Installers of servers, shelves and patch panels fix equipment to 19-inch racks whose rails have plain square holes. Threads get stripped or crossed, and a damaged one must be replaced on site without drilling or changing the rail. They need an M6 cage nut screw set: a thread that clips into the hole, and the screw that goes with it. One person fits the nut by hand, then tightens from the aisle with nothing held behind the rail. Equipment ears are painted and must not be marked. Racks stand indoors, with occasional condensation.

We are a general fastener and small-parts maker. We have turning, moulding, wire forming, cold forming, presswork, heat treatment and barrel finishing, and suppliers of castings, rubber, springs and bar.

| Need | Target or limit |
|---|---|
| Volume | 5 million sets a year |
| Rail (EIA-310, IEC 60297) | 9.5 mm square holes; steel 1.7 to 2.6 mm thick |
| Hole spacing | 15.875, 15.875, 12.7 mm, repeating up the rail; every hole usable |
| Ear | 1 to 3 mm thick; slot 7 mm high, 10 mm wide |
| Thread and driver | M6 x 1 (ISO 261, ISO 965); size 3 cross-head |
| Force to fit by hand | 30 N at most |
| Misalignment taken up | at least 0.3 mm each way, up-down and sideways |
| Tightening | 2 to 3 N m, thread must not spin |
| Clamping force | at least 1.5 kN when tightened |
| Room in front of the ear | 8 mm |
| Room behind the rail | 12 mm |
| Refitting | 10 times, in any rail in the range |
| Mass | 11 g a set at most |
| Corrosion | no red rust after 48 h neutral salt spray |
| Works cost | 0.08 euro a set, bagged |

The designer's answer:

**What the joint has to carry**

With a torque factor of 0.2, 2 N m gives 2/(0.2 × 0.006) = 1.67 kN of clamping force and 3 N m gives 2.5 kN. I size for 2.5 kN. The nut must also resist the driver's torque with nobody behind the rail.

The other load case is fitting. The hooks have to pass a 9.5 mm hole, open out in front of its edges, and do so under a thumb. That asks for a spring, while the clamping asks for a solid thread.

**Choices at the rail and the ear**

| Choice | Option | Result |
|---|---|---|
| Cage | Moulded nylon | The nut laps the hole's edge by 0.65 mm a side over 8 mm: 2,500/(2 × 0.65 × 8) = 240 MPa. Nylon crushes. |
| | **Folded spring strip** | Carries that pressure and springs back |
| Nut in cage | Staked fast | Sideways the cage is located by the hole, so it cannot take up 0.3 mm |
| | **Floating** | Takes up the error, but must be boxed in against turning |
| Hooks | Above and below | The cage is 13.5 mm over its walls; holes can be 12.7 mm apart |
| | **Left and right** | The cage is 12.6 mm over its end tabs and fits |
| Under the head | Solid steel cup | About 280 mm³ weighs 2.2 g against 0.3 g in nylon; the set would reach 10.9 g, with 0.1 g to spare, and steel marks paint |
| | **Nylon cup** | Light and kind to paint, but it creeps |

**A cage that closes under a thumb**

The cage is one strip folded into a U. Each wall leans out 5°, turns in as a shoulder behind the rail, rises as a neck through the hole and ends in a hook in front. Both walls and the base bend together.

The strip is 0.35 mm thick. I estimate 19 N to fit a 2 mm rail and 24 N for 2.6 mm, both to be tested. Force goes with thickness cubed, so 0.40 mm strip would need 24 × (0.40/0.35)³ = 36 N, over the limit.

The free necks measure 9.6 mm across, opening to 9.9 mm towards the hooks, so they press on the hole's edges and the cage stays put. The hooks span 12.6 mm. Their 0.9 mm inside radius rides on the hole's front edge and draws the shoulders to the rail.

The shoulder-to-hook gap is 2.6 mm at its tightest flat, just enough for the thickest rail. On thinner rails the screw pulls the jaw closed, and it stays closed.

**Letting the nut float but not spin**

The nut is 11.2 mm square and 4 mm thick. It has 0.35 mm each way to the tabs and about 0.5 mm to the walls, once it rides up off the bends. The base hole is 7.2 mm, so the M6 screw has 0.6 mm each way, more than the float to tabs or walls.

The screw's 5 mm tip enters a 6.6 mm countersink, so it finds the nut up to 0.8 mm off line. The 8 mm necks can sit 0.75 mm high or low in the hole, so the installer has to set the cage near the middle. The nut turns about 5° before its corners meet the tabs; the walls then help, and the necks pass the torque to the hole. The shoulders lap the nut by 1.1 mm a side and keep it in.

**Screw length between two limits**

The thickest stack is washer 3.0, ear 3, hook 0.35, rail 2.6, shoulder about 0.45 and nut 4: 13.4 mm. A 12 mm screw does not fill the nut. With a 1 mm ear on a 1.7 mm rail, a 16 mm screw reaches 16 − 3 − 1 − 0.35 − 1.7 = 9.95 mm behind the rail; a 20 mm one would reach 13.95 mm. So it is 16 mm.

At 2.5 kN the thread's 20.1 mm² carries 124 MPa, against a proof stress of 310 MPa for class 4.8.

**A small head in a nylon cup**

A standard M6 pan head is 12 mm across and would push the washer out to about 13.7 mm, too wide for the closest holes. I make the head 10.3 mm across and 4 mm high. It sits in a 10.7 mm cup on a 3 mm floor, so the set stands 7 mm off the ear.

The washer's foot is 12 mm across. The closest holes set that: two nuts floated towards each other bring their screws to 12.7 − 2 × 0.35 = 12 mm apart. A 13.9 mm foot would cover the slot better, but overlap its neighbour by 1.2 mm even on centred screws.

The narrow foot leaves a rim about 0.5 mm thick round the head, which carries no clamping load. With the screw 2 mm off centre in the slot, the foot stops 1 mm short of the slot's far end, or 1.15 mm with its play on the screw.

**Materials and processes**

The cost aim settles that only the cage is hardened. Nut and screw share one soft heading steel, and tapping is the only machining on either.

| Piece | Material | Process | What it asks of the shape |
|---|---|---|---|
| Cage | Steel C45 strip, zinc plated | Progressive die while soft; harden, temper, tumble, plate, bake | One thickness, no inside bend under 0.55 mm, a carrier between the tabs, rounded notches |
| Nut | Cold-heading steel C10C, zinc plated | Cold form, pierce, tap, tumble, plate | Blunt corners, formed countersinks |
| Screw | Cold-heading steel C10C, zinc plated | Two-blow heading, thread rolling, tumble, plate | 5.3 mm shank, radius under the head, thread ending short of it |
| Washer | PA6, black | Injection moulding | Draft, no undercut, no wall over 3 mm |

Eight washer cavities at 11 s a shot need 5,000,000/8 × 11/3,600 = 1,910 hours a year, so one mould is enough. No finished parts are bought, only strip, wire, granulate and bags.

**Order of assembly**

1. Plate cages and nuts apart, so that zinc reaches the faces hidden later.
2. Hold the cage hooks up and spread the wings by their hooks.
3. Push the nut straight in and let the shoulders close over it.
4. Check that it floats and stays in.
5. Bag with a screw and a washer.

At the rack, the cage nut clips in from behind. The ear, washer and screw follow from the front. To replace a damaged one, undo the screw, then squeeze the cage and tilt it out to the rear; the rail stays as it is. Removal with the jaw closed on a thin rail is to be tested.

**Check against the brief**

| Target | Verdict |
|---|---|
| 5 million a year | Met for the washer mould, 1,910 h; other lines to be tested at rate |
| Rail 1.7 to 2.6 mm | Met for a new cage at nominal sizes only; at 2.6 mm the jaw has just 0.03 mm to spare, less than bending tolerances take, so it must be made to open wider |
| Every hole usable | Met for centred cages at nominal sizes: at 12.7 mm pitch they clear by 0.1 mm, and washers on centred screws by 12.7 − 12 = 0.7 mm. With cages touching and both nuts hard over, the screws stand 12.6 − 2 × 0.35 = 11.9 mm apart; the washers' play of 0.15 mm each makes room for 12.2 mm |
| Ear 1 to 3 mm, 7 x 10 slot | Met for screw length; up to 1.15 mm of slot end shows with screw and washer hard over, so the washer's grip there is to be tested. One hook then meets the ear only in strips about 0.5 mm high above and below the slot, to be tested |
| M6 thread | Met by design |
| Size 3 driver | To be tested; the recess has upright wings and seats the driver on a cone |
| Fit under 30 N | To be tested; estimate 24 N at worst |
| Misalignment 0.3 mm | Met up-down, 0.35 mm at the tabs; sideways to be tested, as a 2.6 mm rail presses the walls in towards the nut |
| 2 to 3 N m without spinning | To be tested; the walls alone hold an estimated 3 N m, so they give no margin |
| Clamping 1.5 kN | To be tested; 2 N m gives 1.67 kN with a torque factor of 0.2, but 1.45 kN with 0.23, so the screw's finish must keep the factor to 0.22 or less; the force also falls later. On thin rails the jaw takes a share, so the grip on the rail is to be tested |
| 8 mm in front | Met, 7 mm |
| 12 mm behind | Met, 9.95 mm |
| 10 refits, any rail | Missed after use on a thin rail: the closed jaw no longer takes a thicker one. Same-rail refits to be tested. Question to the buyer: may a tightened cage be reused only on rails no thicker? If not, the jaw, still the closing one in the model that follows, must be reworked before release, so that it springs back by 2.6 − 1.7 = 0.9 mm when the screw is undone |
| 11 g | Met, 9.0 g |
| Ear paint unmarked | Front to be tested, on nylon. Back missed on paper: the steel hooks' flats press it at 2,500/(2 × 0.46 × 8) = 340 MPa, more than paint bears, so they need a wider or padded face |
| 48 h salt spray | To be tested |
| 0.08 euro | Not costed; material, machine time, plating and bagging are still to be added up. Served by soft steel for nut and screw, a single moulding and no bought parts |

Weak spots that stay open:

- **Creep:** the head presses the nylon at 2,500/34.8 = 72 MPa, and the ear presses the foot beside the slot at about 2,500/43 = 58 MPa. Damp PA6 yields at about 50 MPa, so preload falls with time and the washer needs a stronger plastic.
- **Nut at the end of its sideways float:** it laps one edge of the hole by only 0.15 mm. About half of 2.5 kN on 0.15 × 8 mm is some 1,000 MPa, which crushes the soft nut; it has to be wider or float less.
- **Full squeeze:** I estimate 1,280 MPa in the base against 1,320 MPa that it springs back from, with local yielding beside the carrier stubs. The base must be reshaped there before release, to spring back at every refit.
- **Earthing:** the nylon insulates, so the set is no earth bond. Equipment that needs earthing must get it through its mains lead or a bonding lead of its own, never through these screws.

design.py (build123d, millimetres) builds the pieces and their assembly, and ends with product, the parts list, where each made piece names the folder of its shop programs. Its other words: bodies: what moves as one, the first standing still; joints: a tree, each at 0 in the pose drawn; flexible: thin and springy; stops: copies that meet at the end of a range; order: each copy with the way it comes from, and how far; show: about six seconds of the product at work; slack: loose by nature, but captive; part_of: the larger machine; limbs: a latch, tab or flap that bends as part of its piece; yearly: how many are made in a year; spec: the ratings, loads, sizes and flows of such a product; tools: tool points with their payload.

FILE: design.py
"""M6 cage nut, pan head screw and cup washer for the square holes of a 19-inch rack."""
from math import radians, tan

from build123d import *


THREAD, PITCH = 6, 1            # ISO 261 M6 x 1, right hand
RAIL_HOLE = 9.5                 # EIA-310 square hole, in a rail 1.7 to 2.6 thick
RAIL_PITCH = 12.7               # EIA-310, between the closest two holes

# Cage
STRIP = 0.35
BEND_R = 0.55                   # inside the bends; the steel bears no tighter one at the heels and tabs
HOOK_R = 0.9                    # inside the hooks, which ride on the hole's front edge and draw the shoulders to the rail
BASE_W = 11
BASE_HOLE = 7.2                 # clears the screw over the nut's whole float
WALL_L, WALL_H, WALL_LEAN = 9.5, 4.6, 5
SHOULDER_Z, SHOULDER_RISE = 5.7, 10
WING_W, CAGE_H = 8, 9.1         # the jaw just takes the thickest rail; the screw closes it on a thinner one, and it stays so
NECK_SPAN, NECK_LEAN, HOOK_SPAN = RAIL_HOLE, 6, 12.6
CAGE_L = RAIL_PITCH - 0.1       # over the tabs, so that neighbours clear each other
TAB_SPAN, TAB_W, TAB_H, TAB_R = 11.9, 3, 2.8, 0.5
RELIEF = 0.3                    # how far the notch between wall and tab reaches past the heel
STUB_W, STUB_R = 3.8, 0.6       # what is left of the strip's carrier
CORNER_R = 0.3

MID_R = BEND_R + STRIP / 2
WING_R = [BEND_R, BEND_R, BEND_R, HOOK_R]       # heel, knee, neck and hook
TAB_X = (CAGE_L - STRIP) / 2
TAB_ROOT = TAB_X - MID_R
HEEL_Y = BASE_W / 2 + MID_R * tan(radians(90 - WALL_LEAN) / 2)
KNEE_Y = HEEL_Y + (SHOULDER_Z - STRIP / 2) * tan(radians(WALL_LEAN))
NECK_Y = (NECK_SPAN - STRIP) / 2
NECK_Z = SHOULDER_Z + (KNEE_Y - NECK_Y) * tan(radians(SHOULDER_RISE))
HOOK_Z = CAGE_H - STRIP / 2
HOOK_Y = NECK_Y + (HOOK_Z - NECK_Z) * tan(radians(NECK_LEAN))
# Corners of the strip's middle line: base, wall, shoulder, neck and hook; base and tab
WING = [(0, STRIP / 2), (HEEL_Y, STRIP / 2), (KNEE_Y, SHOULDER_Z), (NECK_Y, NECK_Z), (HOOK_Y, HOOK_Z), (HOOK_SPAN / 2, HOOK_Z)]
TAB = [(WALL_L / 2, STRIP / 2), (TAB_X, STRIP / 2), (TAB_X, TAB_H)]

# Nut
NUT_AF, NUT_AC, NUT_H = 11.2, 14, 4     # across flats, across the blunt corners, thickness
NUT_SINK = 6.6                  # at both ends of the thread
NUT_EDGE_R = 0.2                # as far as tumbling rounds the edges

# Screw
SCREW_L, NECK_L, RUN_OUT, TIP_CHAMFER = 16, 2.6, 1, 0.5     # the thread runs out over the last pitch of the neck
NECK_D = 5.3                    # the wire, and so the thread's pitch diameter: class 6g, also when plated
HEAD_D, HEAD_H, HEAD_SIDE, CROWN_D = 10.3, 4, 3, 5.8
CROWN_R, BROW_R, HEAD_EDGE_R, UNDER_HEAD_R = 3, 2, 0.6, 0.3
CROSS_D, CROSS_W, CROSS_DEPTH = 6.3, 1.2, 2.5       # for an ISO 8764 PH3 driver, whose wings fill the mouth at this depth
SEAT_D, SEAT_FOOT_D = 4.4, 3.3                      # the cone on which the driver's tapered flutes wedge
POINT_DEPTH = 3.3                                   # room under the driver's point

# Washer
WASHER_D, WASHER_H, WASHER_DRAFT = 11.9, 5.4, 1
LIP_D, LIP_H = 12, 0.3          # the closest holes' pitch, less the float of two nuts towards each other
CUP_D, CUP_DEPTH, CUP_DRAFT = 10.7, 2.4, 1
RIM_R, FLOOR_R = 0.2, 0.3
WASHER_HOLE, HOLE_DRAFT = 6.2, 1
FLOOR_H = WASHER_H - CUP_DEPTH

SCREW_X, WASHER_X, CAGE_TURN = -36.1, -18.6, 27


def make_cage():
    with BuildPart() as cage:
        # A quarter is built. Wall and wing, narrowed above the wall
        with BuildSketch(Plane.YZ):
            with BuildLine():
                FilletPolyline(WING, radius=[r + STRIP / 2 for r in WING_R])
            trace(line_width=STRIP)
        extrude(amount=WALL_L / 2)
        with BuildSketch(Plane.XZ) as side:
            Rectangle(WALL_L / 2, WALL_H, align=Align.MIN)
            Rectangle(WING_W / 2, CAGE_H + STRIP, align=Align.MIN)
            fillet(side.vertices().group_by(Axis.Y)[1], CORNER_R)
        extrude(amount=HOOK_SPAN, both=True, mode=Mode.INTERSECT)
        # End tab
        with BuildSketch(Plane.XZ.offset(-TAB_SPAN / 2)):
            with BuildLine():
                FilletPolyline(TAB, radius=MID_R)
            trace(line_width=STRIP)
        extrude(amount=TAB_W)
        fillet(cage.edges().filter_by(Axis.X).group_by(Axis.X)[-1], TAB_R)
        # Base and carrier stub, rounded at its root, where the base bends most
        with BuildSketch():
            Rectangle(TAB_ROOT, BASE_W / 2, align=Align.MIN)
            Rectangle(CAGE_L / 2, STUB_W / 2, align=Align.MIN)
        extrude(amount=STRIP)
        upright = cage.edges().filter_by(Axis.Z).filter_by_position(Axis.X, TAB_ROOT - 0.1, TAB_ROOT + 0.1)
        fillet(upright.sort_by(Axis.Y)[0], STUB_R)
        # Round-ended relief, so that no crack starts at the wall's root
        with BuildSketch():
            with Locations((WALL_L / 2, BASE_W / 2 - RELIEF)):
                RectangleRounded(TAB_ROOT - WALL_L / 2, TAB_W, CORNER_R, align=Align.MIN)
        extrude(amount=STRIP, mode=Mode.SUBTRACT)
        mirror(about=Plane.XZ)
        mirror(about=Plane.YZ)
        Hole(BASE_HOLE / 2)
    return cage.part


def make_nut():
    with BuildPart() as nut:
        with BuildSketch():
            Rectangle(NUT_AF, NUT_AF)
            Circle(NUT_AC / 2, mode=Mode.INTERSECT)
        extrude(amount=NUT_H)
        fillet(nut.edges().filter_by(Plane.XY), NUT_EDGE_R)
        Hole(THREAD / 2)
        mouths = nut.edges().filter_by(lambda edge: edge.is_closed)
        chamfer(mouths, (NUT_SINK - THREAD) / 2)
    return nut.part


def head_outline():
    """Half the head in (r, z), from the neck round to the bottom of the recess."""
    with BuildLine() as outline:
        FilletPolyline((NECK_D / 2, RUN_OUT - NECK_L), (NECK_D / 2, 0), (HEAD_D / 2, 0), (HEAD_D / 2, HEAD_SIDE),
                       (CROWN_D / 2, HEAD_H), (SEAT_D / 2, HEAD_H), radius=[UNDER_HEAD_R, HEAD_EDGE_R, BROW_R, CROWN_R])
        Polyline((SEAT_D / 2, HEAD_H), (SEAT_FOOT_D / 2, HEAD_H - CROSS_DEPTH), (0, HEAD_H - POINT_DEPTH))
    return outline.wire()


def cross_outline():
    """The recess's section: four wings."""
    quarter = [(CROSS_D / 2, -CROSS_W / 2), (CROSS_D / 2, CROSS_W / 2), (CROSS_W / 2, CROSS_W / 2)]
    return [Vector(corner).rotate(Axis.Z, 90 * k) for k in range(4) for corner in quarter]


def make_screw():
    with BuildPart() as screw:
        with BuildSketch(Plane.XZ):
            with BuildLine():
                add(head_outline())
                Polyline((0, HEAD_H - POINT_DEPTH), (0, -SCREW_L), (THREAD / 2 - TIP_CHAMFER, -SCREW_L),
                         (THREAD / 2, TIP_CHAMFER - SCREW_L), (THREAD / 2, -NECK_L), (NECK_D / 2, RUN_OUT - NECK_L))
            make_face()
        revolve(axis=Axis.Z)
        # ISO 4757 H3 slopes the wings' ends; the header sinks a cross of one section, so the cone seats the driver
        with BuildSketch(Plane.XY.offset(HEAD_H)):
            Polygon(cross_outline(), align=None)
        extrude(amount=-CROSS_DEPTH, mode=Mode.SUBTRACT)
    return screw.part


def washer_radius(z):
    return WASHER_D / 2 - z * tan(radians(WASHER_DRAFT))


def make_washer():
    with BuildPart() as washer:
        with BuildSketch(Plane.XZ):
            with BuildLine():
                cup = FilletPolyline((washer_radius(LIP_H), LIP_H), (washer_radius(WASHER_H), WASHER_H),
                                     (CUP_D / 2 + CUP_DEPTH * tan(radians(CUP_DRAFT)), WASHER_H), (CUP_D / 2, FLOOR_H),
                                     (WASHER_HOLE / 2, FLOOR_H), radius=[RIM_R, RIM_R, FLOOR_R])
                Polyline(cup @ 1, (WASHER_HOLE / 2 + FLOOR_H * tan(radians(HOLE_DRAFT)), 0), (LIP_D / 2, 0), cup @ 0)
            make_face()
        revolve(axis=Axis.Z)
    return washer.part


def turned(x, y, z):
    """From the cage's axes to the product's."""
    return list(Vector(x, y, z).rotate(Axis.Z, CAGE_TURN))


if __name__ == "__main__":
    assembly = Compound(children=[
        Location((SCREW_X, 0, HEAD_H), (180, 0, 0)) * make_screw(),  # Screw-1
        Location((WASHER_X, 0, 0)) * make_washer(),  # Washer-1
        Location((0, 0, 0), (0, 0, CAGE_TURN)) * make_cage(),  # Cage-1
        Location((0, 0, STRIP), (0, 0, CAGE_TURN)) * make_nut(),  # Nut-1
    ])

FLOAT = 0.3
SQUEEZE = 10.5                  # degrees a wing, until its wall meets the nut; the hooks then pass straight through the hole
WASHER_LIFT, CAGE_LIFT = 26, 36     # to turn over above the screw's tip
WASHER_SEAT = HEAD_H + FLOOR_H


def lies_loose(body, x, lift):
    """It is picked up, turned over and put on the screw."""
    return {"name": body, "type": "turn-slide", "on": "screw", "moves": body, "loose": True,
            "at": [(SCREW_X + x) / 2, 0, 0], "axis": [0, 0, 1], "about": [0, -1, 0],
            "range": {"slide": [0, lift], "turn": [0, 180]}, "after": {body + ".slide": lift}}


def wing(name, side):
    """Wall, shoulder, neck and hook spring inward."""
    y0, y1 = sorted((side * (NECK_Y - 1), side * (KNEE_Y + 1)))
    return {"name": name, "of": "Cage-1", "box": [[-WALL_L / 2 - 0.1, y0, BEND_R + STRIP], [WALL_L / 2 + 0.1, y1, CAGE_H + 0.1]],
            "at": turned(0, side * HEEL_Y, STRIP / 2), "axis": turned(side, 0, 0), "range": [0, SQUEEZE]}


product = {
    "name": "M6 cage nut set",
    "yearly": 5000000,
    "part_of": "19-inch rack",
    "pieces": {
        "Cage": {"folder": "cage", "material": "steel C45", "finish": "zinc steel", "flexible": True},
        "Nut": {"folder": "nut", "material": "cold-heading steel C10C", "finish": "zinc steel",
                "threads": [{"male": False, "d": THREAD, "pitch": PITCH, "from": [0, 0, 0], "to": [0, 0, NUT_H]}]},
        "Screw": {"folder": "screw", "material": "cold-heading steel C10C", "finish": "zinc steel",
                  "threads": [{"male": True, "d": THREAD, "pitch": PITCH, "from": [0, 0, -NECK_L], "to": [0, 0, -SCREW_L]}]},
        "Washer": {"folder": "washer", "material": "PA6", "finish": "black plastic"},
    },
    "bodies": {"screw": ["Screw-1"], "washer": ["Washer-1"], "cage": ["Cage-1"], "nut": ["Nut-1"]},
    "joints": [
        lies_loose("washer", WASHER_X, WASHER_LIFT),
        lies_loose("cage", 0, CAGE_LIFT),
        # The nut also floats between the tabs, lifts to the shoulders, and turns until its corners meet tabs and walls
        {"name": "float", "type": "slide", "on": "cage", "moves": "nut", "slack": True,
         "at": [0, 0, STRIP], "axis": turned(0, 1, 0), "range": [-FLOAT, FLOAT]},
    ],
    "stops": [*[{"joint": "float", "at": end, "between": ["Nut-1", "Cage-1"]} for end in (-FLOAT, FLOAT)],
              *[{"joint": limb, "at": SQUEEZE, "between": [limb, "Nut-1"]} for limb in ("near wing", "far wing")]],
    "limbs": [wing("near wing", -1), wing("far wing", 1)],
    "order": [
        {"put": ["Screw-1", "Washer-1", "Cage-1"]},
        # A spreader opens the wings by their hooks, the nut is pushed straight in, and the shoulders spring back over it
        {"put": ["Nut-1"], "from": [0, 0, 1], "travel": CAGE_H},
    ],
    "show": [
        {"move": {"near wing": SQUEEZE, "far wing": SQUEEZE}, "seconds": 0.7},
        {"move": {"near wing": 0, "far wing": 0}, "seconds": 0.3},
        {"move": {"float": FLOAT}, "seconds": 0.2},
        {"move": {"float": -FLOAT}, "seconds": 0.3},
        {"move": {"float": 0}, "seconds": 0.2},
        {"move": {"washer.slide": WASHER_LIFT}, "seconds": 0.5},
        {"move": {"washer.turn": 180}, "seconds": 0.6},
        {"move": {"washer.slide": WASHER_SEAT}, "seconds": 0.5},
        {"move": {"cage.slide": CAGE_LIFT}, "seconds": 0.6},
        {"move": {"cage.turn": 180}, "seconds": 0.8},
        {"move": {"cage.slide": WASHER_SEAT + CAGE_H}, "seconds": 1.5},
    ],
    "spec": {
        "grams": 9.0,
        "mates": [["Nut-1", "M6"], ["Screw-1", "M6"], ["Cage-1", "EIA-310 square hole 9.5"]],
        # The screw is undone from the front; the cage nut is squeezed and tilted out to the rear
        "swap": {"pull": [0, 0, -1], "grip": "Cage-1", "release": "near wing", "tools": True, "undo": ["Screw-1"]},
    },
}
